**Background**

Rehabilitation clinics want patients who cannot yet walk to practise real steps over the floor early, with one therapist instead of three. A supplier of clinic equipment will sell, install and service the machine. It is a lower limb rehabilitation exoskeleton in a wheeled walking frame: it moves the patient's legs while the frame rolls along with him.

**Goals**

- Take patients of 1.50 to 1.90 m and up to 100 kg.
- Move hips and knees through a stored gait at 0.2 m/s. The hip needs 15° back to 80° forward; the knee, straight to 90° bent.
- Raise the patient clear of the floor, so that he can step in the air, and set him down again.
- Hold him safely if his legs go limp or the power fails. Staff must be able to lower him without power.
- Give therapist and patient a stop each; either cuts all drives.
- Run for 3 hours on its own 24 V supply, at 120 W on average.

**Constraints**

- 150 machines a year; parts and assembly at most €15,000 each.
- Pass a clear doorway of 900 by 2,000 mm without the patient, pushed straight. At most 1,200 mm long with the legs hanging, and 110 kg.
- Withstand 1,000 N down on whatever holds his trunk, and 500 N on each hand hold and each foot support.
- Stay upright on a 10° slope with the patient raised.
- Where the powered height setting closes on the frame, leave 25 mm for a finger (ISO 13854) or stop the motion.
- IEC 60601-1 and IEC 80601-2-78 apply.
- Indoor use on level floors; surfaces are wiped with disinfectant daily.

**Design reasoning**

## What the patient's weight asks

Can the powered legs carry him? In slow stance the knee bends about 24°. With 405 mm links it then lies 405 × sin 12° = 84 mm off the line from hip to ankle, so 100 kg ask 981 × 0.084 = 83 N m of one knee. That is too much for a light drive. The legs therefore only guide; a lift and a harness carry what his muscles cannot.

For the hip, a limp leg of 16 kg held straight at 30° asks 16 × 9.81 × 0.39 × sin 30° = 31 N m. The machine's own leg adds about 14.

The lift carries the patient and about 40 kg of moving machine: 140 × 9.81 = 1,370 N.

## Inside the wheels, under the door

| Choice | Taken | Alternative | Why it loses |
|---|---|---|---|
| Body support | Pelvis arms on a lift behind him | Overhead gantry | Must clear a raised 1.90 m patient and his straps, so it fails the 2,000 mm door |
| Rolling | Free wheels; his feet push | Driven wheels | Two more drives to keep in step with the gait |
| Front wheels | Fixed, 200 mm | Swivelling | The frame could drift sideways |
| Joint motor | Along the link | On the joint's axis | Adds its 68 mm to a 73 mm joint; outward, the hip reaches 310 + 29 + 68 = 407 mm, past the frame's side |
| Ankle | Springs | Motors | Two more drives against the cost limit |

The hip axes lie 310 mm behind the front axle. On a 10° slope the centre of gravity could stand 310 / tan 10° = 1,760 mm high before tipping forward. Battery and electronics sit between the side frames over the rear casters, where they balance the patient and add no length.

## A lift that holds without power

Two 25 mm rods guide a carriage, and a Tr20 × 4 screw carries it. The patient hangs 348 mm ahead of the screw. With bushes 270 mm apart, each takes 981 × 348 / 270 / 2 = 632 N, plus about 180 N from the machine. The catalogue allows 1,560 N running. The rods see about 91 MPa at the top of travel, taken as pinned at both ends.

The gearmotor's 6 N m give 2π × 6 × 0.33 / 0.004 = 3,100 N at 10 mm/s. Even a frictionless thread would turn back with only 1,370 × 0.004 / 2π = 0.87 N m, and the brake holds 2. A 100 mm hand wheel slips that brake with 50 to 60 N on its rim and winds him down 4 mm a turn. An unloaded safety nut follows the main one.

A strap round each upper thigh hangs 10 mm ahead of the hip axis, so it hardly pulls him forward or back. Its 45° slant pulls each arm inward with 490 N. The width screw's bracket takes this with two dowels, and three M5 screws spread over the beam's height.

## One joint, used four times

Motor, mitre gears, a 20:32 belt and a 100:1 strain wave gear give 160:1.

| | Needed | Given |
|---|---|---|
| Hip torque | about 45 N m at 30°, briefly | 0.33 × 160 × 0.67 = 35 N m rated, 80 peak for 2 s |
| Knee speed in the gait | 25° in 0.24 s = 104°/s | 4,250 rpm / 160 = 159°/s |
| Belt pull at the peak | 0.75 N m / 9.55 mm = 79 N | 9 mm GT3 belt, set to 60 N a span |

A crossed roller bearing and a 6807 ball bearing carry each joint's tongue on both sides. A steel pin in an arc slot ends the travel: hip −20° to 90°, knee −5° to 100°.

Taking hip to ankle as 0.47 of stature, the brief asks for links of 353 to 446 mm. The bars slide in the links in 10 mm steps, 365 to 455 for the thigh and 375 to 465 for the shank. The thigh's lower limit comes from the motor lying along it: drive, board and clamp end at 320 mm, and the knee's 41 mm radius follows.

## Made without dies

At 150 a year, moulds for eight different link covers would not pay. Sharing the joint raises its pieces to 600 a year.

| Pieces | Material | Process and what it asks |
|---|---|---|
| Rails, deck, cabinet, side panels | S235 and DC01 sheet | Laser, brake, weld; flat blanks, open bends |
| Struts, uprights, handles | S235 tube, 1.5 wall | Sawn to mitres, welded |
| Hood, door, carriage cover | 5052, 1.2 thick | Laser and brake |
| Carriage beam | 6061 box, 60 × 120 × 6 | Sawn, drilled; bushing seats bored |
| Arms, link frames, gear cases | 6061 | Milled; pockets with cutter radii |
| Hip eyes, thigh bars | 7075 | Milled, seats finished to js6 and js7; the bearing spigot's wall is only 3 mm |
| Cuff carriers, saddles | 7075 | Milled; a carrier bent from 5052 would yield |
| Covers, grips | PA12 | Nylon powder printing; link cover walls 1.7 |
| Joint shafts | 303 stainless | Turned, seats ground |
| Straps, pads | Fabric, foam | Cut, sewn, laminated |

Motors, gears, bearings, casters, lift screw, battery, screen and buckles are bought.

## Wires across moving joints

Each motor has its driver board beside it, so a leg needs only power pairs and a CAN pair. The bundle crosses lift, hip and knee in free loops. Each stop opens two separate chains, and either chain cuts all five drives. The lift runs only while its key is held, and a safety edge under the hood, with a pad over each buffer, drops its relays and brake.

## Building and servicing it

Weld and coat the frame, fit the wheels, then hang the carriage on its rods and screw. Thighs, shanks and feet follow, then electrics, covers, cuffs and harness. Each joint closes by hand, since its bearings' outer rings slide into their seats, and two M4 threads jack the outer cheek off for service. Each leg cuff comes off with one nut.

## Against the brief

| Target | Verdict |
|---|---|
| 1.50 to 1.90 m | Missed at the short end: 1.57 to 1.95 m; 1.50 m asks 12 mm less thigh and 22 less shank, so a shorter motor or clamp, whose torque or bending strength must be checked. Would the buyer start at 1.57 m? |
| 100 kg | Lift and bushes hold by calculation; whole path to be tested |
| 0.2 m/s | Met: 336 mm in 1.44 s = 0.23 m/s |
| Joint ranges | Travel met at the stops, with 20° back and 90° forward at the hip and -5° to 100° at the knee; some combinations are barred, see below. At 80° a straight limp leg would ask 45 × sin 80° / sin 30° = 89 N m of the hip's 80, so the controller must bend the knee first; the torque with it bent has still to be worked out |
| Clear of the floor | To be tested; about 10 mm under the heel at 1.90 m, as the limit switch stops the lift 5 mm early |
| Limp legs, power loss, lowering | Straps, brake and hand wheel; to be tested |
| Two stops | Met in the wiring: button and lever each open both chains, and either chain cuts all five drives |
| 3 h at 120 W, 24 V | Met: 24 × 20 / 120 = 4 h when new, and 3 h until the battery has aged to 75% |
| Doorway | Met: 813 wide over the screen, 1,600 high with the lift at its top |
| 1,200 mm long | Met: 1,081 |
| 110 kg | Estimated 85, perhaps 97 with everything fitted; to be weighed |
| 1,000 N on the trunk support | To be tested; upper post screws take about 0.4 kN each |
| 500 N at hand and foot | To be tested; a grip puts 500 × 507 × 96 / 12,020 = 2.0 kN on the arm's top M8 screw |
| 10° slope | Met statically: both legs held level ahead shift the weight by 2 × 90 / 1,815 = 0.10 m, and the centre of gravity could still stand (310 - 100) / tan 10° = 1,190 mm high, or 325 / tan 10° = 1,840 for tipping sideways; it lies near the raised hips, at 885 + 130 = 1,015 |
| Finger gap | Missed at the struts and at the limit switches: going down, the carriage ends and arm covers pass their inner faces with 360 - 352 = 8 mm, and the panels welded to them with 7, and could shear a finger hooked over one. A safety edge along the inner top edge of each strut, wired with the one under the hood, must stop the lift. The rest is to be tested: 28 mm from the carriage cover to the hood's safety edge, but 21 over the bush flanges, and the arm covers pass the hood closer; all rely on that edge. A finger fits under it onto a rubber buffer, which closes right up, so the edge has an 8 mm pad on the deck over each buffer that stops the lift too, and the buffers are 36 - 8 = 28 mm high. Below, the safety nut closes on its stop washer, so the lower limit switch stops the lift 30 mm short of it; at 10 mm/s a stop within 0.5 s leaves 30 - 5 = 25 mm. The flags on the carriage pass the limit switches with 2 mm, so a guard must keep fingers out there; it has still to be drawn |
| IEC standards, disinfectant | To be tested |
| €15,000 | Not costed; parts and assembly must still be priced; the shared joint, sprung ankles and absence of dies serve it |

Trade-offs, and what they leave open:

- A heel can reach the rear cross tube with the hip 15° back and the knee at 35°. The controller keeps it 25 mm clear.
- A shank cover can reach its guide rod near the knee's stop; that could trap a hand, as the tube could a heel. The driver boards must stop the leg by themselves, from its encoders, while hand and heel still have room at any leg length. They don't do so yet: the angles have still to be worked out, and tried with the shortest and the longest leg.
- The hip's peak torque is there only up to about 50°/s, since the supply to each driver is limited.
- Joint torque is read from motor current, not from a sensor.
- If the shin cuff alone took 80 N m from the knee, as the hip gives, its carrier would see 523 × 122.5 / 405 = 158 MPa; 5052-H32 yields near 190. The thigh cuff fares worse when a spasm locks the knee straight over a limp hip: at the longest thigh it would take 523 × 608 / 258 = 1,230 N, and its carrier would see 1,230 × 154.5 / 405 = 469 MPa. The knee's peak is therefore halved to 40 N m, which leaves 79 MPa at the shin and 235 at the thigh, and all cuff carriers and saddles are milled from 7075, which yields near 500. The thigh's saddle still sees at least 267, so carriers and saddles need a load test. They cost more than bent carriers, and a test must show that 40 N m still swing the shank.
- At 2 g the width bracket's worst screw alone would carry about 960 N, close to what its friction holds. Two 6 mm dowels take that pull in shear: the lower one 980 × 138 / 56 = 2,415 N, which presses on the beam's 6 mm wall with 67 MPa.
- A caster turned sideways sticks out some 70 mm beyond the frame.

## Trapped fingers and a hanging patient come first

The shorter links wait for the buyer; neither they, nor the struts' safety edges, nor the guard at the limit switches are in the model that follows. Those edges, that guard, the driver boards' angles, and the tests that guard a finger, a limb or the patient's weight, hold up its release.

design.py (build123d, millimetres) builds the pieces and their assembly, and ends with product, the parts list, where each made piece names the folder of its shop programs. Its other words: bodies: what moves as one, the first standing still; joins: how the copies of a body hold; joints: a tree, each at 0 in the pose drawn; stops: copies that meet at the end of a range; couples: gears, screws, belts and cables; rolls: how it runs on the floor; springs: their two ends; order: each copy with the way it comes from, and how far; show: about six seconds of the product at work; along: threaded on before the wire is fixed; carries: the load of its use; yearly: how many are made in a year; spec: the ratings, loads, sizes and flows of such a product; drives: what moves each axis; tools: tool points with their payload; harnesses: wires and cables with their ends, holds and runs, cut to length; tolerances: datums, sizes and fits that matter, by piece. Part 1 of 5:

FILE: design.py
"""Overground gait trainer: two powered legs on a lifting pelvis, in a wheeled frame."""

import math
from collections import defaultdict
from contextlib import contextmanager
from functools import cache

from build123d import *


# x is the patient's left, y backward, z up. Side profiles are (y, z).
X, Y, Z = Vector(1, 0, 0), Vector(0, 1, 0), Vector(0, 0, 1)
CUT, COMMON = Mode.SUBTRACT, Mode.INTERSECT
SIDES = {1: "left", -1: "right"}

# Side frames
FRAME_X = 400
RAIL_LOW, RAIL_TOP, RAIL_SHEET = 158, 226, 2
RAIL_RAMP = [(-495, 208), (-290, RAIL_TOP)]
RAIL_PROFILE = [(-490, RAIL_LOW), (-512, 190), *RAIL_RAMP, (335, RAIL_TOP), (360, 252), (470, 252), (512, 190), (500, RAIL_LOW)]
RAIL_NOSE_X, RAIL_KINK_Y, RAIL_TAPER, RAIL_BEVEL, BEVEL_END = 304, -300, 2, (30, 17), 330
STRUT_W, STRUT_H, STRUT_SLOPE, STRUT_FOOT_Y, TUBE_WALL = 40, 50, 47.5, -477, 1.5
HANDLE_TOP, HANDLE_END, PUSH_BAR_Y, PUSH_BAR_D = 1132, 564, 538, 28
UPRIGHT_W, UPRIGHT_X, UPRIGHT_Y = 30, 382, 45
CROSS_TUBE, CROSS_TUBE_Y, CROSS_TUBE_Z, TOP_BEAM = (60, 40), 460, 191, (30, 40)
SKIN, GUSSET_LOW, PANEL_LOW, PANEL_TOP = 1.2, 650, 782, 1015
PANEL_EDGE = [(UPRIGHT_Y + UPRIGHT_W / 2 + 1.4, GUSSET_LOW), (135, 765, 50), (172, PANEL_LOW, 50), (522, PANEL_LOW), (535, PANEL_TOP)]
PANEL_NOTCH = [(378, PANEL_TOP), (422, HANDLE_TOP - STRUT_W)]

# Wheels
WHEEL_D, WHEEL_Y, WHEEL_SLEEVE, FORK_W, FORK_SHEET, FORK_TOP, FORK_SCREW_Y, FORK_SCREW_Z = 200, -400, 48, 55, 3, 206.5, 57, 191
FORK_SPACER = (10, 1.8, FORK_W - 2 * FORK_SHEET)  # the halves are welded up on two spacers, which set the width
FORK_SHIM, FORK_SHIMS = 0.5, 3  # the fork goes into its rail loose, and as many shims as fit follow it from below
WHEEL_X = RAIL_NOSE_X + RAIL_SHEET + FORK_SHIMS * FORK_SHIM + FORK_W / 2
FORK_BOSS = (16, FRAME_X - RAIL_SHEET - WHEEL_X - FORK_W / 2)  # it carries the fork's outer leg
CASTER_D, CASTER_X, CASTER_Y, CASTER_TRAIL = 125, 365, 465, 40
PEDAL_PIN = (0, 30, -26)

# Cabinet and top housing
CABINET_X = FRAME_X - STRUT_W - SKIN
CABINET_FRONT, CABINET_BACK, CABINET_LIP = 345, 520, 24
DOOR_SCREWS = [(x, z) for x in (-320, 0, 320) for z in (PANEL_LOW + 14, PANEL_TOP - 14)]
DECK_Z, DECK_T, DECK_X, DECK_FRONT, DECK_BACK = 1124, 3, 338, 154, 448
HOOD_X, HOOD_TOP, HOOD_SCREW_X, HOOD_SCREW_Z, HOOD_BOSS = 345, 1210, 285, 1140, (314, 1170)
HOOD_PROFILE = [(DECK_BACK + SKIN, DECK_Z), (DECK_BACK + SKIN, 1153), (404, HOOD_TOP), (208, HOOD_TOP, 25), (DECK_FRONT - SKIN, 1161, 25), (DECK_FRONT - SKIN, DECK_Z)]
BATTERY, BATTERY_AT = (220, 130, 140), (-110, 430)
MAIN_BOARD, MAIN_HOLES, MAIN_AT = (170, 140), [(x, y) for x in (-81, -27, 27, 81) for y in (-66, 66)], (165, 903)
LEDGE_Y, STOP_X, SWITCH_X, CHARGE_X = 480, 290, 200, 135
GLAND_X, GLAND_Y, DECK_GROMMET, LIFT_BOARD_AT = 265, 400, (165, 390), (278, 300)
TIE_MOUNTS = {"near": (20, 950, X), "far": (-205, 950, X), "riser": (250, 1040, Z), "limit": (70, 1030, Z), "edge": (295, 1040, Z)}
LIMITS, LIMIT_LEAD, LIMIT_GAP = [(95, 796), (45, 1096)], (30, 5), 2  # each sees a flag of its own from so far before its stop on; the lower one leaves a finger's room under the safety nut
VANE_X, VANE_T, VANE_SCREW_Z, FLAG = 70, 3, (922, 944), (24, 45, 20)  # the flags' width, and the heights of the lower and the upper limit's
DECK_WINDOWS = [(-325, -180), (-165, -20), (-5, 140), (190, 325)]  # over the cabinet
DECK_RIB, DECK_RIB_X = (6, 20), 44

# Lift
ROD_D, ROD_X, ROD_Y, ROD_SOCKET = 25, 305, 190, 8
FOOT_T, FOOT_SCREWS = 20, [(x, y) for x in (38, 70) for y in (-50, 20)]
LIFT_RANGE = [-205, 130]
BUFFER_X, BUFFER = 150, (30, 27.8)
EDGE, EDGE_PAD, EDGE_END, EDGE_GROMMET = (16, 8), 40, 312, (337, 1114)  # the safety edge under the hood's rim is the first thing that a hand on the carriage meets
SCREW_Y, SCREW_LEAD, THRUST_H, THRUST_CIRCLE = 258, 4, 28, 64
BEAM_X, BEAM_D, BEAM_H, BEAM_WALL, BEAM_Z = 340, 60, 120, 6, 897
BEAM_FRONT, BEAM_TOP = ROD_Y - BEAM_D / 2, BEAM_Z + BEAM_H / 2
BUSH_SCREWS = [(x, y) for x in (-18, 18) for y in (-18, 18)]  # LMK25LUU flange
BUSH_D, BUSH_L, BUSH_FLANGE, BUSH_SPACING = 40, 112, 8, 270  # 100 kg put 810 N on each bushing, and 1450 N at 2 g; it bears 1560 running and 3140 at rest
LOW_BUSH = BUSH_FLANGE - BUSH_L - BUSH_SPACING
GUIDE_TUBE, TUBE_SEAT, TUBE_SPOT, CIRCLIP = (45, 3), 44, 11 - BEAM_H, (42.5, 1.75)  # DIN 472 for a bore of 40
NUT_Z, NUT_CIRCLE, NUT_BRACKET_SCREWS = BEAM_Z + 32, 44, [(x, BEAM_Z + z) for x in (-40, 40) for z in (-18, 2, 22)]
NUT_DROP, SAFETY_NUT, WEAR_GAP = 28, 25, 2  # the safety nut runs unloaded, and takes the carriage if the nut strips; half the gap left is the wear limit
SCREW_END = NUT_Z - NUT_DROP - WEAR_GAP - SAFETY_NUT + LIFT_RANGE[0] - DECK_Z - DECK_T
SCREW_TAIL, STOP_WASHER_T, WHEEL_DROP, HAND_WHEEL = (14, 86), 4, 64, (100, 24)  # the hand wheel turns under the lowest carriage
WHEEL_FLAT = (X, 6, SCREW_END - WHEEL_DROP - 6)
NUT_BRACKET = [(ROD_Y + BEAM_D / 2 - SCREW_Y + y, z) for y, z in ((0, 10), (0, -60), (10, -60), (10, 0), (70, 0), (70, 10))]  # angle 70 x 70 x 10
THRUST_BEARING, THRUST_SEAT, MOTOR_SPIGOT = (15, 35, 11), 3, 2  # the seat is under the thread's root of 15.5
LIFT_MOTOR_AXIS, LIFT_MOTOR_END = (38, 22), 168
CARRIAGE_BACK, CARRIAGE_COVER_SCREWS = 294, (-230, -80, 80, 230)
LIMIT_ENDS = (-14, CABINET_FRONT - CARRIAGE_BACK - VANE_T - LIMIT_GAP)

# Pelvis width
WIDTH_TRAVEL, GUIDE_DZ, GUIDE_X, GUIDE_HOLES, BLOCK_X, BLOCK_H = 35, 36, 241, (-60, 0, 60), 266, 30
BLOCK_SCREWS = [(x, z) for x in (-18, 18) for z in (-16, 16)]  # size 20 profile rail block
ROOT_T, WIDTH_SCREW_Y, WIDTH_BRACKET_X, WIDTH_NUT_L = 12, BEAM_FRONT - 16, 161, 30
WIDTH_DROP, WIDTH_PIN = 104, 6  # the screw lies under the beam, where a hand closes round its knob
WIDTH_BRACKET_SCREWS = (-46, -34, 46)  # the bracket is screwed over the beam's whole height, since it takes the seat strap's inward pull
WIDTH_BRACKET_DOWELS = (-22, 34)  # they take that pull in shear
ROOT_Y, ROOT_CLIP = BEAM_FRONT - BLOCK_H - ROOT_T, (255, -74)
WIDTH_THREAD, KNOB_FLAT = (48, 125), (X, 3.5, -14.1)
WIDTH_STOPS = (BLOCK_X + WIDTH_PIN / 2 + 4.25, BLOCK_X - WIDTH_PIN / 2 - WIDTH_TRAVEL - 4.25)

# Pelvis arms. Arm and leg pieces have X down the link, Z outward along the joint's axis, Y backward on the left.
HIP, CANT = (310, -90, 885), 7
ARM_T, ARM_TOP, ARM_SEAT, ARM_DIP = 26, -108, -58, -92
ARM_ROOT = ROOT_Y - HIP[1]
ARM_SCREWS, EYE_SCREW_Y = (-96, -52, -10), 13
ARM_COVER_SCREWS, ARM_CLIPS = [(-98, -40), (-98, 170), (-12, 170)], [(-22, 100), (-98, 60), (-84, -160)]
GRIP_SCREW, SCREEN_FOOT, WRIST_Y, LEVER_PIN = (-92, -296), [(-81, -188), (-81, -216)], -232, (-56, -208, -69)
LEVER_SOCKET = (-81, -164, -24)
COVER_X, COVER_TOP, COVER_LOW, COVER_BACK, GROOVE_Z, NOSE_Y = 352, 1000, 878, 150, 976, -140
COVER_PROFILE = [(-224, 984, 6), (-172, 930, 6), (-32, 930), (-16, 875), (58, 755, 4), (92, 766, 4), (31, COVER_LOW), (COVER_BACK, COVER_LOW), (COVER_BACK, COVER_TOP), (-196, COVER_TOP, 8)]
SCREEN, SCREEN_AT, VESA = (152, 124, 16), (-337, -238, 1255), 75

LENGTH, LENGTH_STEP = {"thigh": 405, "shank": 405}, 10
LENGTH_RANGE = {"thigh": (365, 455), "shank": (375, 465)}  # patients of 1.57 to 1.95 m
POSE = {1: {"hip": -8, "knee": 6, "ankle": 14}, -1: {"hip": 26, "knee": 12, "ankle": -2}}
RANGE = {"hip": (-20, 90), "knee": (-5, 100), "ankle": (-20, 20)}  # from stop to stop; a hip extends by 20, and a level thigh lies just under the grip arm

# Hip and knee drives
BARREL, HALF, EYE_HALF, NECK = 82, 13.5, 13, 44
CASE_STEP, CASE_BACK, CASE_END, CHEEK_TOP, COVER_TOP_Z, BELT_COVER_Z, COVER_WALL = -26, -32.5, 90, 22, 27, -46, 1.7
SPLINE_D, SPLINE_Z, SPLINE_CIRCLE, FLEX_CIRCLE, FLEX_SEAT = 70, -27, 62, 24, 6.5  # size 20 strain wave gear
ROLLER, OUTER_BEARING, FAST_BEARING = (60, 71, 5), (35, 47, 7), (6, 13, 5)
PRESS = 0.006  # interference of a bearing ring that is pressed in on the bench; each ring also stands against a shoulder
SLIP = 0.01  # play of a ring that slides into place: a joint is closed and opened by hand, and no force goes through balls, rollers or teeth
BOND = 0.03  # play of the idler's bearings, which are set on their eccentric in retaining compound and changed with it
RETAINER, RETAINER_CIRCLE, SEAT_RING_T = (66, BARREL, 2), 76.2, 1  # the seat ring is picked so that the retainer nips the crossed roller by 0.02 to 0.05
OUTER_SHIM, JACK_SCREWS = (43, 0.3), [(64, -20.5), (64, 20.5)]  # the shim is picked to take the end play out; two M4 threads jack the cheek off its dowels
OUTER_SEAT = HALF + ROLLER[2] - OUTER_BEARING[2]
SPIGOTS = (ROLLER[0] - SLIP, -HALF - ROLLER[2], -HALF), (OUTER_BEARING[0] + PRESS, OUTER_SEAT, HALF + ROLLER[2])
PIN_PRESS, DOWEL_SLIP = 0.02, 6.02  # holes for m6 pins are reamed so much under size, or to this size where a piece slides on
FAST_SEAT, PULLEY_Z, PULLEY_W = CASE_BACK + 1, -43.8, 10.8
TOOTHED_W, BELT_TENSION = 9, 60  # the GT3 belt's width, and the newtons in each span at rest: its free span then rings at 400 Hz
BELT_PITCH, SMALL_TEETH, LARGE_TEETH, WAVE_RATIO, MITRE_TEETH = 3, 20, 32, 100, 20
FLAT_L, PULLEY_FLAT, WAVE_FLAT, MITRE_FLAT = 5, (Y, 2.55, PULLEY_Z + PULLEY_W / 2), (X, 3.5, SPLINE_Z + 13), (X, 3.5, -16)
CROSS_X = 61.2
IDLER, IDLER_BEARING, IDLER_THROW = (37, 11.5), (8, 16, 5), 1.2  # two bearings side by side run on the 68-tooth belt's back, and an eccentric under them sets its tension
IDLER_Z, ECCENTRIC_L = PULLEY_Z + PULLEY_W / 2, 9.5  # the bearings meet on the belt's middle; the screw's head is sunk in the second one's bore
IDLER_SCREW = (IDLER[0] + IDLER_THROW, IDLER[1])
TIE_SCREWS = [(x, y) for x in (51, 77) for y in (-28, 28)]
DOWELS = [(64, -28), (64, 28)]
BELT_COVER_SCREWS = [(-24, 0), (45, -19.5), (52, 16.5)]
STOP_R, STOP_D, STOP_ANGLE, ENCODER_SCREW_Y = 31, 8, {"hip": 35, "knee": 132.5}, 11.5
SEAL, SEAL_GROOVE, SEAL_FACE = (66, 2), (2.5, 1.2), RETAINER[2] + 0.5 - HALF  # the O-ring runs on the retainer and keeps the grease in, squeezed by 15%
CAP_D, CAP_SEAT = 40, 34
MOTOR_D, MOTOR_X, MOTOR_L, MOUNT_T, MOTOR_CIRCLE, MOUNT_SCREW_Z = 40, 90, 68, 8, 26, 4

# Links
LINK_END, LINK_TIP_Z, INNER_COVER_Z = {"thigh": 320, "shank": 305}, {"thigh": 16.5, "shank": 18}, (25.2, 18)
LINK_Y, LINK_TIP_Y, WINDOW_Y, KNOB_X, CHANNEL_X, BAR_W, BAR_T = 37, 25, 21, 166, 172, 30, 16
THIGH_BACK, SHANK_FRONT = 28, -31
KEEPER, KEEPER_SCREWS = (44, 2 * LINK_TIP_Y, 5), [(x, y) for x in (-15.5, 15.5) for y in (-19, 19)]  # it shuts the bar in and takes the leg's bending
CLAMP_X = {link: end - KEEPER[0] / 2 for link, end in LINK_END.items()}
STOP_SCREW, KNOB_COLLAR, THUMB_D, COVER_KNOB_Z, TICK_DEPTH = (12, 9.3), (12, 8), 24, 17, 0.4
LINK_EDGE = {"thigh": [(98, -LINK_Y, 50), (262, -LINK_TIP_Y, 200), (LINK_END["thigh"], -LINK_TIP_Y, 4), (LINK_END["thigh"], LINK_TIP_Y, 4), (288, LINK_TIP_Y, 20), (274, THIGH_BACK, 20),
                       (154, THIGH_BACK, 50), (98, LINK_Y, 50)],
             "shank": [(98, -LINK_Y, 20), (113, SHANK_FRONT, 20), (194, SHANK_FRONT, 50), (254, -LINK_TIP_Y, 100), (LINK_END["shank"], -LINK_TIP_Y, 4), (LINK_END["shank"], LINK_TIP_Y, 4),
                       (254, LINK_TIP_Y, 100), (98, LINK_Y, 50)]}
EDGE_SCREWS = (46, 94)  # they close the threads for accessories in the thigh's front edge
LINK_COVER_SCREWS = {link: [(108, -28), (108, 28), (x, -19.6), (x, 19.6)] for link, x in CLAMP_X.items()}
DRIVER, DRIVER_X, DRIVER_Z, DRIVER_HOLES, BOARD_T = (74, 44), 219, -10.5, (22, 18.4), 1.6  # the bar passes behind the board
BUS_PEG_X, MOTOR_PEG = 26.4, (-32.2, 14.2)  # pegs of the Micro-Fit 3.0 sockets
LINK_CLIPS = {"thigh": [(70.5, LINK_Y), (CLAMP_X["thigh"], LINK_TIP_Y)], "shank": [(70.5, LINK_Y)]}
CABLE_NOTCHES = {"thigh": [(122, 152), (268, 284)], "shank": [(122, 152)]}
CLIP_REACH, CLIP_RISE, LINK_CLIP_Z, BUS_D = 11, 12, -2, {"lift": 9, "hip": 7, "knee": 6, "arm": 4}

# Cuffs: place along the link, outside diameter, width, tilt
THIGH_BANDS = {"Upper": (258, 196, 56, 9), "Lower": (333, 180, 62, 0)}
THIGH_CUFF_Z, THIGH_CUFF_BACK = -168, 92
SHIN_X, SHIN_Z, SHIN_FRONT, SHIN_D = 153, -136, -68, 150
WEBBING, PAD, CUFF_FLAT, SHELL_T = 2, 6, 24, 2
CARRIER_W, CARRIER_T, CUFF_TRAVEL = 46, 8, {"thigh": 30, "shank": 20}  # for a narrow pelvis the cuffs are drawn outward in their saddles
SADDLE, SADDLE_SCREWS = (72, 2 * HALF, 16), [(-29, 0), (29, 0)]
SADDLE_AT = {"thigh": [(235, THIGH_BACK), (195, THIGH_BACK)], "shank": [(SHIN_X, SHANK_FRONT)]}  # the second seat is for a short thigh

# Ankle and foot
ANKLE_H, SOLE_T, PLATE_T, STIRRUP_T, ANKLE_CHEEK_T, ANKLE_PIN = 96, 5, 6, 13.8, 10, 10
ANKLE_HEAD, ANKLE_HALF, PRONG_END, ANKLE_SCREWS, ANKLE_DOWELS = -66, 28, -19, [(-59, -17), (-59, 17)], [(-58, 0), (-26, 0)]
ANKLE_STOP_R = 19  # a steel pin through both cheeks runs in an arc slot of the stirrup
SPRING_Y, SPRING_TOP, SPRING_SEAT, SEAT_R = 18, -53, -10.6, 9
# Wire, outside, coils, free length. The pair gives 0.11 N m a degree and lifts an empty footplate to its stop; a limp foot of 1.6 N m stays 13 degrees toes up
ANKLE_SPRING, TOE_SPRING = (1.5, 15, 9, 53), (2.5, 15.5, 10, 53)
FOOT_INNER_Z, TOE_Y, HEEL_Y, STIRRUP_SCREWS = -144, -160, 88, [(65, 19), (65, 59)]
FOOT_STRAPS = {"Instep": (-14, 102, 42, 20), "Toe": (-108, 38, 34, 0)}  # place, height, width, lean
SOLE_X, STRAP_RIVET_X = (31, 141), (64, 82)

# Back support and harness
POST_W, POST_D, POST_WALL, POST_LOW, POST_TOP, POST_GAP = 80, 40, 5, BEAM_Z - 56, 1340, 50
POST_SCREW_X, POST_SPACER_W = 22, 16
POST_SCREWS, BACK_SCREWS = [(k * POST_SCREW_X, POST_LOW + z) for k in SIDES for z in (22, 70, 94)], [(x, z) for x in (-24, 24) for z in (1038, 1225, 1320)]
BACK_PAD, BACK_PAD_T, PELVIS_PAD_DZ = (1196, 1340), 20, -316  # a second pad lies behind the pelvis
PELVIS_DEPTH, PELVIS_TRAVEL = 110, 20  # that pad is set from 90 to 130 behind the hips' axis
PELVIS_Y, PELVIS_Z, PELVIS_T, PELVIS_GUIDE_Y, PELVIS_KNOB_Y = HIP[1] + PELVIS_DEPTH + BACK_PAD_T + 1, 923, 3, 80, 98
BACK_T = 6
BACK_Y = BEAM_FRONT - POST_GAP - POST_D - BACK_T
BELT_W, BELT_FRONT, BELT_R, BELT_Z, BELT_H, BELT_SCREWS = 344, -283, 112, 1122, 110, [(x, z) for x in (-15, 15) for z in (-62, 62)]
STRAP_X, STRAP_Y, STRAP_TOP, STRAP_LOW, STRAP_W, STRAP_SCREW_Z, ADJUSTER_Z = 198, -116, 1470, 1018, 38, (1056, 1320), 1232
SHOULDER = [(BACK_Y, STRAP_SCREW_Z[1] + 28, 32), (-10, STRAP_TOP, 58), (STRAP_Y, STRAP_TOP, 72)]
CHEST_Y, CHEST_Z, WRIST = -287, 1299, (88, 126, 34)
BELT_CLAMP, STRAP_CLAMP, STRAP_CLAMP_SCREWS = (48, 142), (82, 18), [(-32, 0), (32, 0)]  # each strap is a loop that runs behind its clamp, uncut
STRAP_BAR, STRAP_FOLD, LAP_GAP, LAP, SHOULDER_TAIL, CHEST_TAIL, SEAT_TAIL = 5, 17, 0.2, 1.5, 175, 60, 45  # a sewn end lies back by LAP widths, and is box-stitched
CHEST_W, BUCKLE_HALF = 20, {"seat": 12, "shoulder": 3.5, "chest": 10}
# A loop round each upper thigh carries the patient. It hangs from the pelvis arm right over the hip's axis, so it draws him neither back nor forward
HANGER_T, HANGER_SCREWS, HANGER_BOLT, GUIDE_T, GUIDE_BAR = 16, [(-100, 0), (-66, 0)], (-106, -62), 4, (10, -47)
SEAT_SLANT, SEAT_SPREAD, SEAT_W, SEAT_LOW, SEAT_BUCKLE_AT = 45, 35, 50, -304, 122
SEAT_TOP = GUIDE_BAR[1] + (GUIDE_BAR[0] / 2 + WEBBING) / math.sin(math.radians(SEAT_SPREAD))

# Screws: pitch and clearance hole; head diameter, head height and key of each standard.
# They go in with medium thread lock, except the knobs and the lock screws of the legs.
PITCH = {2: 0.4, 3: 0.5, 4: 0.7, 5: 0.8, 6: 1, 8: 1.25, 10: 1.5, 12: 1.75}
CLEAR = {2: 2.4, 3: 3.4, 4: 4.5, 5: 5.5, 6: 6.6, 8: 9, 10: 11, 12: 13.5}
HEADS = {"ISO4762": {3: (5.5, 3, 2.5), 4: (7, 4, 3), 5: (8.5, 5, 4), 6: (10, 6, 5), 8: (13, 8, 6), 10: (16, 10, 8)},
         "ISO7380": {3: (5.7, 1.65, 2), 4: (7.6, 2.2, 2.5), 5: (9.5, 2.75, 3), 6: (10.5, 3.3, 4), 8: (14, 4.4, 5)},
         "ISO10642": {2: (4.48, 1.24, 1.3), 3: (6.72, 1.86, 2), 4: (8.96, 2.48, 2.5), 5: (11.2, 3.1, 3), 8: (17.92, 4.96, 5)}}
CLINCH = {4: (5.4, 7.9, 2), 5: (6.4, 8.7, 2)}


# Sketches

def sin(angle):
    return math.sin(math.radians(angle))


def cos(angle):
    return math.cos(math.radians(angle))


def tan(angle):
    return math.tan(math.radians(angle))


def circle_of(d, count, start=0, at=(0, 0)):
    return [(at[0] + d / 2 * cos(start + 360 * k / count), at[1] + d / 2 * sin(start + 360 * k / count)) for k in range(count)]


def corners_of(u, v, at=(0, 0)):
    return [(at[0] + a * u, at[1] + b * v) for a in (-1, 1) for b in (-1, 1)]


def outline(*corners):
    """A face through corners (u, v) or (u, v, radius)."""
    turns = []
    for before, corner, after in zip(corners[-1:] + corners, corners, corners[1:] + corners[:1]):
        p = Vector(corner[:2])
        if len(corner) > 2:
            u, w = (Vector(before[:2]) - p).normalized(), (Vector(after[:2]) - p).normalized()
            half, r = u.get_angle(w) / 2, corner[2]
            turns.append((p + u * r / tan(half), p + (u + w).normalized() * (r / sin(half) - r), p + w * r / tan(half)))
        else:
            turns.append((p,))
    with BuildSketch() as s:
        with BuildLine():
            for turn, following in zip(turns, turns[1:] + turns[:1]):
                if len(turn) > 1:
                    ThreePointArc(*turn)
                if (turn[-1] - following[0]).length > 1e-5:
                    Line(turn[-1], following[0])
        make_face()
    return s.sketch


def skins(path, t, r):
    """Both skins of a strip that lies t to the left of a path and is bent at an inner radius r."""
    near, far = [], []
    for k, corner in enumerate(path):
        p = Vector(corner[:2])
        ways = [(Vector(b[:2]) - Vector(a[:2])).normalized() for a, b in zip(path[max(k - 1, 0):k + 1], path[max(k - 1, 0) + 1:k + 2])]
        q = p + Z.cross(ways[0] + ways[-1]) * t / (1 + ways[0].dot(ways[-1]))
        inner, left = corner[2] if len(corner) > 2 else r, ways[0].cross(ways[-1]).Z > 0
        near.append((p.X, p.Y, inner + t * left)[:len(ways) + 1])
        far.append((q.X, q.Y, inner + t * (not left))[:len(ways) + 1])
    return near, far


def strip(path, t, r):
    near, far = skins(path, t, r)
    return outline(*near, *far[::-1])


def layer(path, inset, t):
    """A layer of a strap, inset from a path that turns left at its corners (u, v, radius)."""
    near, far = [skins([(*c[:2], c[2] - depth) if len(c) > 2 else c for c in path], depth, 0)[1] for depth in (inset, inset + t)]
    return outline(*near, *far[::-1])


def turned_back(path, hand):
    """Corners of a strap's end that goes round a bar where the path starts, and lies back along it; hand is 1 to its right."""
    start = Vector(path[0])
    way = (Vector(path[1][:2]) - start).normalized()
    fold = [(start + way * u + way.cross(Z) * hand * v, r) for u, v, r in ((0, 0, 2), (0, STRAP_BAR, 2), (STRAP_BAR + 2, STRAP_BAR, 4), (STRAP_FOLD, LAP_GAP, 4))]
    lap = skins([(*c[:2], c[2] + LAP_GAP * (hand > 0)) if len(c) > 2 else c for c in path], -hand * LAP_GAP, 0)[1]
    return [(p.X, p.Y, r) for p, r in fold] + lap[1:]


def toward(a, b, length):
    p = Vector(a[:2]) + (Vector(b[:2]) - Vector(a[:2])).normalized() * length
    return p.X, p.Y


def buckled(path, tail=(), sewn_width=0):
    """A strap along a path that turns left. Its start is turned back along the tail's path, and its end is turned back and sewn."""
    lap = turned_back([path[-1], toward(path[-1], path[-2], STRAP_FOLD + LAP * sewn_width)], -1) if sewn_width else []
    tail = turned_back(tail, 1)[::-1] if tail else []
    return strip([*(tail or path[:1]), *[(u, v, r - WEBBING) for u, v, r in path[1:-1]], *(lap or path[-1:])], WEBBING, 0)


def loop(w, d, r, t, inset=0):
    """A band round a rounded oblong w by d, inset from it; its ends meet on the +u side."""
    a, b = w / 2 - inset, d / 2 - inset
    return strip([(a, 0.3), (a, b), (-a, b), (-a, -b), (a, -b), (a, -0.3)], t, r - inset - t)


def oblong(u0, u1, v0, v1, r=0):
    return outline(*[(u, v, r)[:3 if r else 2] for u, v in ((u0, v0), (u1, v0), (u1, v1), (u0, v1))])


def discs(d, *spots):
    with BuildSketch() as s:
        with Locations(*(spots or [(0, 0)])):
            Circle(d / 2)
    return s.sketch


def hexagon(across):
    return outline(*circle_of(across / cos(30), 6))


def pear(r0, r1, reach):
    """Two circles, reach apart along u, and their tangents."""
    a = math.degrees(math.acos((r0 - r1) / reach))
    with BuildSketch() as s:
        with BuildLine():
            big = ThreePointArc((r0 * cos(a), r0 * sin(a)), (-r0, 0), (r0 * cos(a), -r0 * sin(a)))
            small = ThreePointArc((reach + r1 * cos(a), -r1 * sin(a)), (reach + r1, 0), (reach + r1 * cos(a), r1 * sin(a)))
            Line(big @ 1, small @ 0)
            Line(small @ 1, big @ 0)
        make_face()
    return s.sketch


def wrap(*wheels):
    """The face inside a belt that runs anticlockwise over wheels (u, v, radius); a negative radius bears on its back."""
    spans = []
    for (*a, r), (*b, q) in zip(wheels, wheels[1:] + wheels[:1]):
        run = Vector(b) - Vector(a)
        way = run.normalized().rotate(Axis.Z, math.degrees(math.asin((r - q) / run.length)))
        spans.append((Vector(a) + way.cross(Z) * r, Vector(b) + way.cross(Z) * q, way))
    with BuildSketch() as s:
        with BuildLine():
            for (start, end, way), following in zip(spans, spans[1:] + spans[:1]):
                Line(start, end)
                TangentArc(end, following[0], tangent=way)
        make_face()
    return s.sketch


# Features

def along_z(sketch, z0, z1, mode=Mode.ADD):
    extrude(Pos(0, 0, z0) * sketch, z1 - z0, dir=Z, mode=mode)


def along_x(sketch, x0, x1, mode=Mode.ADD):
    """The sketch is drawn in (y, z)."""
    extrude(Plane.YZ.offset(x0) * sketch, x1 - x0, dir=X, mode=mode)


def along_y(sketch, y0, y1, mode=Mode.ADD):
    """The sketch is drawn in (x, z)."""
    extrude(Plane.XZ.offset(-y0) * sketch, y1 - y0, dir=Y, mode=mode)


def turned(*profile, at=(0, 0, 0), way=Z, mode=Mode.ADD):
    """A body of revolution through (diameter, length along the axis)."""
    plane = Plane(origin=at, z_dir=way)
    revolve(plane * (Plane.XZ * outline(*[(p[0] / 2, *p[1:]) for p in profile])), Axis(at, way), mode=mode)


def ring(bore, d, z0, z1, **place):
    turned((bore, z0), (d, z0), (d, z1), (bore, z1), **place)


def holes(spots, way, *stages):
    """Holes from their mouths inward; each stage is (diameter, depth)."""
    for d, depth in stages:
        with Locations(*[Plane(origin=spot, z_dir=way) for spot in spots]):
            Cylinder(d / 2, depth, align=(Align.CENTER, Align.CENTER, Align.MIN), mode=CUT)


def blind_taps(spots, way, m, depth):
    holes(spots, way, (m, depth), (m - PITCH[m], depth + 3 * PITCH[m]))


def countersunk(spots, way, m, depth):
    head = HEADS["ISO10642"][m][0]
    for spot in spots:
        turned((0, 0), (head, 0), (CLEAR[m], (head - CLEAR[m]) / 2), (CLEAR[m], depth), (0, depth), at=spot, way=way, mode=CUT)


def seat(at, way, d, depth):
    """A bore with a lead-in."""
    turned((0, 0), (d + 0.8, 0), (d, 0.4), (d, depth), (0, depth), at=at, way=way, mode=CUT)


def flats(*spots):
    """Seats for set screws on a shaft along z; each is (way it faces, distance from the axis, z)."""
    for way, r, z in spots:
        with Locations(Plane(origin=way * r + Z * z, x_dir=Z, z_dir=way)):
            Box(FLAT_L, 10, 2, align=(Align.CENTER, Align.CENTER, Align.MIN), mode=CUT)


def on(z, spots):
    return [(u, v, z) for u, v in spots]


def tube(w, h, wall, length, start=0, end=0):
    """Box section along z from 0; start and end are the slopes of the cuts across h."""
    along_z(oblong(-w / 2, w / 2, -h / 2, h / 2, wall + 1), -2 * h, length + 2 * h)
    along_z(oblong(wall - w / 2, w / 2 - wall, wall - h / 2, h / 2 - wall, 1), -2 * h, length + 2 * h, CUT)
    along_x(outline((-h, -h * start), (h, h * start), (h, length + h * end), (-h, length - h * end)), -w, w, COMMON)


def rod(a, b, d):
    turned((0, 0), (d, 0), (d, (b - a).length), (0, (b - a).length), at=a, way=b - a)


def handed(side, plane):
    if side < 0:
        mirror(about=plane, mode=Mode.REPLACE)


def aim(at, way, across=None):
    """The place whose z axis points along way."""
    return Location(Plane(origin=at, z_dir=way, x_dir=across))


def point(place, *at):
    return (place * Pos(*at)).position


def heading(place, way):
    return point(place, *way) - place.position


def hip_place(side):
    return Pos(side * HIP[0], *HIP[1:]) * Rot(0, side * CANT, 0) * aim((0, 0, 0), side * X, -Z)


# Side frames: MIG-welded steel, powder coated

def rail_inner_x(y):
    return RAIL_NOSE_X + max(y - RAIL_KINK_Y, 0) * tan(RAIL_TAPER)


def strut_y(z, back=False):
    return STRUT_FOOT_Y + (z - RAIL_TOP) / tan(STRUT_SLOPE) + back * STRUT_H / sin(STRUT_SLOPE)


def strut_foot(back):
    (y0, z0), (y1, z1) = RAIL_RAMP
    z = z0 + (strut_y(z0, back) - y0) / ((y1 - y0) / (z1 - z0) - 1 / tan(STRUT_SLOPE))
    return strut_y(z, back), z


def under_strut(y):
    return y, RAIL_TOP + (y - strut_y(RAIL_TOP, True)) * tan(STRUT_SLOPE)


def member(x, foot, head):
    """Place, length and cut slopes of a tube between two cuts in the side view."""
    (a, b), (c, d) = [[Vector(x, *p) for p in cut] for cut in (foot, head)]
    run = (c + d - a - b) / 2
    way = run.normalized()
    return aim((a + b) / 2, way, X), (run.length, *[cut.dot(way) / cut.dot(way.cross(X)) for cut in (b - a, d - c)])


STRUT_MITRE = [(strut_y(HANDLE_TOP), HANDLE_TOP), (strut_y(HANDLE_TOP - STRUT_W, True), HANDLE_TOP - STRUT_W)]
STRUT_CUTS = [strut_foot(False), strut_foot(True)], STRUT_MITRE
HANDLE_CUTS = STRUT_MITRE, [(HANDLE_END, HANDLE_TOP), (HANDLE_END, HANDLE_TOP - STRUT_W)]
UPRIGHT_CUTS = [(UPRIGHT_Y + k * UPRIGHT_W / 2, RAIL_TOP) for k in (-1, 1)], [under_strut(UPRIGHT_Y + k * UPRIGHT_W / 2) for k in (-1, 1)]


def rail_side():
    inside = skins(RAIL_PROFILE[::-1], RAIL_SHEET, RAIL_SHEET)[1]
    return outline((inside[0][0] - 0.4, RAIL_LOW), *inside[1:-1], (inside[-1][0] + 0.9, RAIL_LOW))


def rail_bevel():
    """Plane and corners of the facet along the rail's inner top edge, on the inside of the sheets; it runs out on the ramp."""
    (w, h), (nose, crest) = RAIL_BEVEL, RAIL_RAMP
    low = [Vector(rail_inner_x(y) + RAIL_SHEET, y, RAIL_TOP - h) for y in (RAIL_KINK_Y, BEVEL_END)]
    high = [Vector(rail_inner_x(y) + w, y, RAIL_TOP - RAIL_SHEET) for y in (BEVEL_END, crest[0])]
    plane = Plane(low[0], low[1] - low[0], (high[0] - low[0]).cross(low[1] - low[0]))
    tip = plane.intersect(Axis((low[0].X, crest[0], high[0].Z), (0, nose[0] - crest[0], nose[1] - crest[1])))
    return plane, [tip, *low, *high]


def make_rail_top(side):
    tip, _, _, end, crest = rail_bevel()[1]
    with BuildPart() as p:
        along_x(strip(RAIL_PROFILE[::-1], RAIL_SHEET, RAIL_SHEET), RAIL_NOSE_X, FRAME_X)
        along_z(outline((RAIL_NOSE_X, tip.Y), *[(c.X, c.Y) for c in (tip, crest, end)], *[(rail_inner_x(y), y) for y in (BEVEL_END, 600)], (RAIL_NOSE_X, 600)), 0, 300, CUT)
        handed(side, Plane.YZ)
    return p.part


def make_rail_bevel():
    plane, corners = rail_bevel()
    with BuildPart() as p:
        along_z(outline(*[tuple(plane.to_local_coords(c))[:2] for c in corners]), -RAIL_SHEET / 2, RAIL_SHEET / 2)
    return p.part


def make_bevel_end():
    w, h = RAIL_BEVEL
    with BuildPart() as p:
        along_y(outline((0, 0), (0, -h - 2), (w + 4, -2), (w + 4, 0)), -RAIL_SHEET / 2, RAIL_SHEET / 2)
    return p.part


def make_rail_outer_cheek():
    with BuildPart() as p:
        along_x(rail_side(), -RAIL_SHEET / 2, RAIL_SHEET / 2)
    return p.part


def make_rail_inner_cheek(side):
    edge = [(c.Y, c.Z) for c in rail_bevel()[1][:3]]
    with BuildPart() as p:
        along_z(strip([(rail_inner_x(y), y) for y in (600, RAIL_KINK_Y, -600)], RAIL_SHEET, RAIL_SHEET), 0, 300)
        along_x(rail_side(), 0, FRAME_X, COMMON)
        along_x(outline(*edge, (BEVEL_END, RAIL_TOP), (edge[0][0], RAIL_TOP)), 0, FRAME_X, CUT)
        holes([(RAIL_NOSE_X, WHEEL_Y + k * FORK_SCREW_Y, FORK_SCREW_Z) for k in (-1, 1)], X, (7, RAIL_SHEET))
        handed(side, Plane.YZ)
    return p.part


def make_rail_floor():
    front, back = RAIL_KINK_Y + 1, 497
    with BuildPart() as p:
        along_z(outline((rail_inner_x(front) + RAIL_SHEET, front), (FRAME_X - RAIL_SHEET, front), (FRAME_X - RAIL_SHEET, back), (rail_inner_x(back) + RAIL_SHEET, back)), -RAIL_SHEET / 2, RAIL_SHEET / 2)
        holes([(ROD_X + x, ROD_Y + y, RAIL_SHEET / 2) for x, y in FOOT_SCREWS], -Z, (10, RAIL_SHEET))
        holes([(CASTER_X, CASTER_Y, RAIL_SHEET / 2)], -Z, (CLEAR[12], RAIL_SHEET))
    return p.part


def make_foot_pad():
    with BuildPart() as p:
        along_z(oblong(26, 82, -63, 33, 4), 0, 8)
        holes(on(0, FOOT_SCREWS), Z, (8, 8))
    return p.part


def make_caster_pad():  # M12 caster stem
    with BuildPart() as p:
        along_z(oblong(-25, 25, -35, 25, 4), 0, 12)
        holes([(0, 0, 0)], Z, (12, 12))
    return p.part


def make_strut():
    with BuildPart() as p:
        tube(STRUT_W, STRUT_H, TUBE_WALL, *member(0, *STRUT_CUTS)[1])
    return p.part


def make_handle():
    with BuildPart() as p:
        tube(STRUT_W, STRUT_W, TUBE_WALL, *member(0, *HANDLE_CUTS)[1])
    return p.part


def make_handle_end():
    with BuildPart() as p:
        along_y(oblong(-STRUT_W / 2, STRUT_W / 2, -STRUT_W / 2, STRUT_W / 2, TUBE_WALL + 1), 0, RAIL_SHEET)
    return p.part


def make_upright():
    with BuildPart() as p:
        tube(UPRIGHT_W, UPRIGHT_W, TUBE_WALL, *member(0, *UPRIGHT_CUTS)[1])
    return p.part


def make_cross_tube():
    with BuildPart() as p:
        tube(*CROSS_TUBE, TUBE_WALL, 2 * rail_inner_x(CROSS_TUBE_Y), -tan(RAIL_TAPER), tan(RAIL_TAPER))
    return p.part


def make_push_bar():
    with BuildPart() as p:
        ring(PUSH_BAR_D - 2 * SKIN, PUSH_BAR_D, STRUT_W - FRAME_X, FRAME_X - STRUT_W)
    return p.part


def make_outer_panel():
    low, high = [(strut_y(z, True) - 0.5, z) for z in (GUSSET_LOW, HANDLE_TOP - STRUT_W)]  # the edge lies in the strut's round corner
    with BuildPart() as p:
        along_x(outline(low, *PANEL_EDGE[:3], (*PANEL_EDGE[3], 3), PANEL_EDGE[4], (*PANEL_NOTCH[0], SKIN), PANEL_NOTCH[1], high), -SKIN / 2, SKIN / 2)
    return p.part


def make_inner_panel():  # also the cabinet's end wall
    with BuildPart() as p:
        along_x(outline((strut_y(GUSSET_LOW, True) - 20, GUSSET_LOW), *PANEL_EDGE, (DECK_BACK - 10, PANEL_TOP), (DECK_BACK - 10, DECK_Z + DECK_T), (strut_y(DECK_Z + DECK_T), DECK_Z + DECK_T),
                        (CABINET_FRONT - 2, DECK_Z - 1), (CABINET_FRONT - 2, 1078)), -SKIN / 2, SKIN / 2)
    return p.part


def panel_rim(path):
    with BuildPart() as p:
        along_x(strip(path, SKIN, SKIN), (SKIN - STRUT_W) / 2, (STRUT_W - SKIN) / 2)
    return p.part


def make_lower_rim():
    return panel_rim([*PANEL_EDGE[:-1], (PANEL_EDGE[-1][0], PANEL_TOP - SKIN - 0.1)])


def make_upper_rim():
    return panel_rim([PANEL_EDGE[-1], PANEL_NOTCH[0], (PANEL_NOTCH[1][0] - 0.5, PANEL_NOTCH[1][1] - 0.8)])


def make_front_rim():
    return panel_rim([(strut_y(GUSSET_LOW + SKIN, True), GUSSET_LOW), (UPRIGHT_Y - UPRIGHT_W / 2, GUSSET_LOW)])


# Wheels

def make_fork_cheek():
    """Two are butt-welded along the top."""
    top, half = FORK_TOP - WHEEL_D / 2, FORK_W / 2
    with BuildPart() as p:
        along_y(strip([(0, top), (-half, top), (-half, -30)], FORK_SHEET, FORK_SHEET), -70, 70)
        along_x(outline((-70, top + 1), (-70, 74, 10), (0, -28, 15), (70, 74, 10), (70, top + 1)), -half, half, COMMON)
        holes([(-half, 0, 0)], X, (8.4, FORK_SHEET))
        holes([(-half, k * FORK_SCREW_Y, FORK_SCREW_Z - WHEEL_D / 2) for k in (-1, 1)], X, (CLEAR[6], FORK_SHEET))
    return p.part


def make_fork_spacer():
    d, wall, length = FORK_SPACER
    with BuildPart() as p:
        ring(d - 2 * wall, d, 0, length)
    return p.part


def make_fork_shim():
    with BuildPart() as p:
        along_x(oblong(-FORK_SCREW_Y - 11, FORK_SCREW_Y + 11, -16, 9, 2), 0, FORK_SHIM)
        holes([(0, k * FORK_SCREW_Y, 0) for k in SIDES], X, (7, FORK_SHIM))
    return p.part


def make_fork_boss():
    d, length = FORK_BOSS
    with BuildPart() as p:
        ring(0, d, 0, length)
        blind_taps([(0, 0, 0)], Z, 6, 17)
    return p.part


def make_front_wheel():
    with BuildPart() as p:
        turned((14.2, -22), (40, -22), (48, -7), (128, -7), (138, -14), (150, -14), (154, -16), (WHEEL_D, -16, 15), (WHEEL_D, 16, 15), (154, 16), (150, 14), (138, 14), (128, 7), (48, 7), (40, 22), (14.2, 22))
        for z in (-6.5, 4.5):  # tread grooves
            ring(WHEEL_D - 6, WHEEL_D, z, z + 2, mode=CUT)
        for k in range(5):
            along_z(Rot(0, 0, 72 * k) * outline((24, 0, 7), (61, -27, 6), (61, 27, 6)), -8, 8, CUT)
    return p.part


def make_wheel_sleeve():  # the axle's nut draws the fork's legs onto it
    half = WHEEL_SLEEVE / 2
    with BuildPart() as p:
        turned((8.1, -half), (18, -half), (18, -22.2), (14, -22.2), (14, 22.2), (18, 22.2), (18, half), (8.1, half))
    return p.part


def make_caster_stem():
    with BuildPart() as p:
        turned((0, 22), (12, 22), (12, 0), (46, 0), (46, -8), (16, -8), (16, -20.4), (26, -20.4), (26, -23), (0, -23))
    return p.part


def make_caster_fork():
    axle = CASTER_D / 2 - RAIL_LOW
    with BuildPart() as p:
        along_x(outline((-24, -14), (-12, -52, 20), (CASTER_TRAIL - 6, axle - 14, 10), (CASTER_TRAIL + 16, axle - 8, 10), (38, -14, 10)), -23, 23)
        along_x(oblong(-40, 80, -130, -20.2), -20, 20, CUT)
        ring(0, 56, -20.2, -8.2)
        holes([(0, 0, 0)], -Z, (16.2, 21))
        ring(0, 10, -23, 23, at=(0, CASTER_TRAIL, axle), way=X)
        ring(0, 5, -24, 24, at=PEDAL_PIN, way=X)
        for k in (-1, 1):
            ring(0, 15, 23, 27, at=(0, CASTER_TRAIL, axle), way=k * X)
    return p.part


def make_caster_pedal():
    with BuildPart() as p:
        along_x(strip([(0, -3), (48, -3), (74, 5)], 2.5, 6), -17, 17)
        along_x(discs(10), -19.8, 19.8)
        holes([(-20, 0, 0)], X, (5.1, 40))
    return p.part


def make_caster_wheel():
    with BuildPart() as p:
        turned((10.2, -19.7), (30, -19.7), (40, -11), (88, -11), (94, -16), (CASTER_D, -16, 12), (CASTER_D, 16, 12), (94, 16), (88, 11), (40, 11), (30, 19.7), (10.2, 19.7))
    return p.part


# Cabinet and top housing

def battery_screws():
    return [(BATTERY_AT[0] + k * (BATTERY[0] / 2 + 16), BATTERY_AT[1]) for k in (-1, 1)]


def main_standoffs():
    return [(MAIN_AT[0] - x, CABINET_FRONT, MAIN_AT[1] + y) for x, y in MAIN_HOLES]


def make_cabinet_tray():
    with BuildPart() as p:
        along_x(strip([(CABINET_FRONT, DECK_Z), (CABINET_FRONT, PANEL_LOW), (CABINET_BACK, PANEL_LOW), (CABINET_BACK, PANEL_LOW + CABINET_LIP)], SKIN, SKIN), -CABINET_X, CABINET_X)
        holes([(x, CABINET_BACK, z) for x, z in DOOR_SCREWS[::2]], -Y, (CLINCH[4][0], SKIN))
        holes(main_standoffs(), Y, (4.2, SKIN))
        holes([(x, CABINET_FRONT, z) for x, z in LIMITS], Y, (12.4, SKIN))
        holes([(EDGE_GROMMET[0], CABINET_FRONT, EDGE_GROMMET[1])], Y, (10, SKIN))
        holes([(k * GLAND_X, GLAND_Y, PANEL_LOW) for k in SIDES], Z, (16.4, SKIN))
        holes(on(PANEL_LOW, battery_screws()), Z, (CLINCH[5][0], SKIN))
        for k in range(8):  # vents
            along_z(oblong(80 + 16 * k, 85 + 16 * k, 420, 490, 2.4), PANEL_LOW, PANEL_LOW + SKIN, CUT)
    return p.part


def make_cabinet_ledge():
    with BuildPart() as p:
        along_x(strip([(CABINET_BACK, PANEL_TOP - CABINET_LIP), (CABINET_BACK, PANEL_TOP), (DECK_BACK - 10, PANEL_TOP), (DECK_BACK - 10, DECK_Z)], SKIN, SKIN), -CABINET_X, CABINET_X)
        holes([(x, CABINET_BACK, z) for x, z in DOOR_SCREWS[1::2]], -Y, (CLINCH[4][0], SKIN))
        holes([(x, LEDGE_Y, PANEL_TOP) for x in (STOP_X, SWITCH_X, CHARGE_X)], -Z, (22.4, SKIN))  # 22 mm panel devices
    return p.part

def make_cabinet_door():
    with BuildPart() as p:
        along_y(oblong(3 - CABINET_X, CABINET_X - 3, PANEL_LOW + 2, PANEL_TOP - 2, 5), 0, SKIN)
        holes([(x, 0, z) for x, z in DOOR_SCREWS], Y, (5.5, SKIN))
        for k in range(12):
            along_y(oblong(70 + 16 * k, 75 + 16 * k, 925, 980, 2.4), 0, SKIN, CUT)
    return p.part


def make_deck():
    with BuildPart() as p:
        along_x(strip([(DECK_FRONT, 25), (DECK_FRONT, 0), (DECK_BACK, 0), (DECK_BACK, 25)], DECK_T, DECK_T), -DECK_X, DECK_X)
        along_z(oblong(-CABINET_X, CABINET_X, CABINET_FRONT, DECK_BACK - 24), 0, DECK_T)
        holes([(k * ROD_X, ROD_Y, 0) for k in SIDES], Z, (CLEAR[10], DECK_T))
        holes([(0, SCREW_Y, 0)], Z, (44.3, DECK_T))
        holes(on(0, circle_of(THRUST_CIRCLE, 4, 45, (0, SCREW_Y))), Z, (CLEAR[6], DECK_T))
        holes(on(0, corners_of(*DRIVER_HOLES, LIFT_BOARD_AT)), Z, (4.2, DECK_T))
        holes([(*DECK_GROMMET, 0)], Z, (18, DECK_T))
        along_z(oblong(DECK_RIB_X + 7, LIMITS[0][0] + FLAG[0] / 2 + 25, CARRIAGE_BACK - 25, CARRIAGE_BACK + VANE_T + 25, 3), 0, DECK_T, CUT)  # a finger's room round the vane
        for x0, x1 in DECK_WINDOWS:
            along_z(oblong(x0, x1, CABINET_FRONT + 17, DECK_BACK - 26, 8), 0, DECK_T, CUT)
        holes([(k * HOOD_SCREW_X, 0, HOOD_SCREW_Z - DECK_Z) for k in SIDES], Y, (CLINCH[4][0], DECK_BACK))
    return p.part


def make_deck_rib():  # carries the lift's thrust to the top beam and the cabinet wall
    w, h = DECK_RIB
    with BuildPart() as p:
        along_z(oblong(-w / 2, w / 2, -h / 2, h / 2), 0, 145)
    return p.part


def make_top_beam():
    with BuildPart() as p:
        tube(*TOP_BEAM, TUBE_WALL, 2 * (ROD_X - 20))
    return p.part


def make_hood():
    with BuildPart() as p:
        along_x(strip(HOOD_PROFILE, SKIN, 3), SKIN - HOOD_X, HOOD_X - SKIN)
        holes([(k * HOOD_SCREW_X, 0, HOOD_SCREW_Z) for k in SIDES], Y, (5, 500))
    return p.part


def make_hood_end():
    edge = skins(HOOD_PROFILE, SKIN, 3)[0]
    with BuildPart() as p:
        along_x(outline(*edge), -SKIN / 2, SKIN / 2)
        along_x(oblong(CABINET_FRONT - 2, DECK_BACK - 22, DECK_Z - 5, DECK_Z + DECK_T + 1, 1), -SKIN, SKIN, CUT)
        along_x(discs(56.2, HOOD_BOSS), -SKIN, SKIN, CUT)
    return p.part


def make_hood_boss():
    with BuildPart() as p:
        turned((0, 6), (66, 6, 2), (66, 0), (55.8, 0), (55.8, -3), (51, -3), (51, 3.5), (0, 3.5))
    return p.part


def make_battery():
    with BuildPart() as p:
        along_z(oblong(-BATTERY[0] / 2, BATTERY[0] / 2, -BATTERY[1] / 2, BATTERY[1] / 2, 6), 0, BATTERY[2])
        fillet(p.edges().group_by(Axis.Z)[-1], 3)
    return p.part


def make_battery_strap():
    half, deep, high = BATTERY[0] / 2 + 0.2, BATTERY[1] / 2 + 0.2, BATTERY[2] + PAD
    with BuildPart() as p:
        along_y(strip([(-half - 26, 0), (-half, 0), (-half, high), (half, high), (half, 0), (half + 26, 0)], SKIN, SKIN), -25, 25)
        along_x(strip([(-deep, high - 18), (-deep, high), (deep, high), (deep, high - 18)], SKIN, SKIN), -25, 25)
        holes([(x - BATTERY_AT[0], 0, 0) for x, _ in battery_screws()], Z, (6, SKIN))
    return p.part


def make_battery_pad():
    with BuildPart() as p:
        along_z(oblong(-90, 90, -23, 23, 5), BATTERY[2], BATTERY[2] + PAD)
    return p.part


def panel_device(head, body):
    """A 22 mm panel device: its head above the panel, its thread and contacts below."""
    with BuildPart() as p:
        turned(*head, (30, 0), (22, 0), (22, -14), (20, -14), (20, -body), (0, -body))
    return p.part


def make_stop_button():
    return panel_device([(0, 30), (40, 28, 4), (40, 18), (20, 16), (20, 8), (30, 8)], 40)


def make_main_switch():
    return panel_device([(0, 6), (18, 6, 1), (18, 3), (27, 3)], 40)


def make_charge_socket():
    return panel_device([(0, -10), (16, -10), (16, 3), (27, 3)], 30)


def make_gland():
    with BuildPart() as p:
        turned((0, -8), (16, -8), (16, 5.5), (21.2, 5.5), (21.2, 19), (15.2, 25), (0, 25))
        along_z(hexagon(19), 0, 3.5)
        holes([(0, 0, -8)], Z, (9, 33))
    return p.part


def make_grommet(hole, t):
    with BuildPart() as p:
        turned((hole - 5, -2), (hole + 2, -2), (hole + 3, 0), (hole, 0), (hole, t), (hole + 6, t), (hole + 6, t + 2), (hole - 5, t + 2))
    return p.part


def make_tie_mount():
    with BuildPart() as p:
        along_z(oblong(-9.5, 9.5, -9.5, 9.5, 2), 0, 1.5)
        along_z(oblong(-3, 3, -4, 4), 1.5, 4.6)
        along_z(oblong(-3, 3, -2.2, 2.2), 1.5, 3.3, CUT)
    return p.part


def board(size, screws, pegs=()):
    with BuildPart() as p:
        along_z(oblong(-size[0] / 2, size[0] / 2, -size[1] / 2, size[1] / 2, 3), 0, BOARD_T)
        holes(on(0, screws), Z, (3.2, BOARD_T))
        if pegs:
            holes(on(0, pegs), Z, (3, BOARD_T))
    return p.part


def make_main_board():
    return board(MAIN_BOARD, MAIN_HOLES)


def make_driver_board():
    return board(DRIVER, corners_of(*DRIVER_HOLES), [(-BUS_PEG_X, 0), (BUS_PEG_X, 0), MOTOR_PEG])


# Lift

def make_guide_rod():
    length = DECK_Z - RAIL_LOW + ROD_SOCKET
    with BuildPart() as p:
        ring(0, ROD_D, 0, length)  # 25 h6 shafting
        blind_taps([(0, 0, 0)], Z, 10, 26)
        blind_taps([(0, 0, length)], -Z, 10, 26)
    return p.part


def make_rod_foot(side):
    with BuildPart() as p:
        along_z(outline((-24, -30, 12), (8, -85, 12), (82, -62, 8), (82, 33, 8), (-24, 33, 12)), -FOOT_T, 0)
        seat((0, 0, 0), -Z, ROD_D + 0.2, ROD_SOCKET)
        holes([(0, 0, 0)], -Z, (CLEAR[10], FOOT_T))
        holes(on(0, FOOT_SCREWS), -Z, (CLEAR[8], FOOT_T))
        handed(side, Plane.YZ)
    return p.part


def make_carriage_beam():
    front, top = -BEAM_D / 2, BEAM_H / 2
    with BuildPart() as p:
        along_x(oblong(front, -front, -top, top), -BEAM_X, BEAM_X)
        along_x(oblong(front + BEAM_WALL, -front - BEAM_WALL, BEAM_WALL - top, top - BEAM_WALL), -BEAM_X, BEAM_X, CUT)
        for up, d in ((1, BUSH_D), (-1, TUBE_SEAT)):  # H7 seats
            holes([(k * ROD_X, 0, up * top) for k in SIDES], -up * Z, (d, BEAM_WALL))
        holes([(k * ROD_X + x, y, top) for k in SIDES for x, y in BUSH_SCREWS], -Z, (5, BEAM_WALL))
        holes([(k * ROD_X, front, top + TUBE_SPOT) for k in SIDES], Y, (5, BEAM_WALL))
        holes([(k * BUFFER_X, 0, top) for k in SIDES], -Z, (8, BEAM_WALL))
        holes([(x, 0, top) for x in CARRIAGE_COVER_SCREWS], -Z, (4, BEAM_WALL))
        holes([(k * (GUIDE_X + x), front, up * GUIDE_DZ) for k in SIDES for x in GUIDE_HOLES for up in (1, -1)], Y, (5, BEAM_WALL))
        holes([(k * x, front, 0) for k in SIDES for x in WIDTH_STOPS] + [(k * WIDTH_BRACKET_X, front, z) for k in SIDES for z in WIDTH_BRACKET_SCREWS], Y, (5, BEAM_WALL))
        holes([(k * WIDTH_BRACKET_X, front, z) for k in SIDES for z in WIDTH_BRACKET_DOWELS], Y, (DOWEL_SLIP, BEAM_WALL))
        holes([(x, front, z - BEAM_Z) for x, z in POST_SCREWS], Y, (6, BEAM_WALL))
        holes([(x, -front, z - BEAM_Z) for x, z in NUT_BRACKET_SCREWS], -Y, (6, BEAM_WALL))
    return p.part


def make_linear_bushing():
    with BuildPart() as p:
        ring(0, 62, 0, BUSH_FLANGE)
        along_z(oblong(-25, 25, -25, 25), 0, BUSH_FLANGE, COMMON)
        holes(on(BUSH_FLANGE, BUSH_SCREWS), -Z, (5.5, BUSH_FLANGE), (9, 5))
        ring(0, BUSH_D - SLIP, BUSH_FLANGE - BUSH_L, 0)
        holes([(0, 0, BUSH_FLANGE)], -Z, (ROD_D + 0.06, BUSH_L))
    return p.part


def make_guide_tube():
    """It slides through the beam's lower wall onto the upper bushing, and holds the lower one."""
    (d, wall), (groove, t) = GUIDE_TUBE, CIRCLIP
    top, low = -BEAM_WALL - 2, LOW_BUSH - 6
    with BuildPart() as p:
        turned((d - 2 * wall, low), (d, low), (d, -BEAM_H - 3), (TUBE_SEAT - SLIP, -BEAM_H - 1), (TUBE_SEAT - SLIP, top - 0.5), (TUBE_SEAT - 1, top), (d - 2 * wall, top))
        seat((0, 0, top), -Z, BUSH_D, top + BUSH_L - BUSH_FLANGE + 1)
        seat((0, 0, low), Z, BUSH_D, LOW_BUSH + BUSH_L - low)
        ring(0, groove, LOW_BUSH - t - 0.1, LOW_BUSH, mode=CUT)
        holes([(0, -TUBE_SEAT / 2, TUBE_SPOT)], Y, (CLEAR[4], wall))  # a set screw's point seats in it
    return p.part


def make_circlip():
    groove, t = CIRCLIP
    with BuildPart() as p:
        ring(groove - 7, groove, -t, 0)
        along_z(oblong(0, groove, -3, 3), -t, 0, CUT)
        holes([(groove / 2 - 2.6, k * 5.2, 0) for k in SIDES], -Z, (2, t))
    return p.part


def make_lift_buffer():  # its point pushes a finger aside
    d, h = BUFFER
    with BuildPart() as p:
        turned((0, -10), (8, -10), (8, 0), (d, 0), (d - 6, 0.6 * h, 25), (10, h, 5), (0, h))
    return p.part
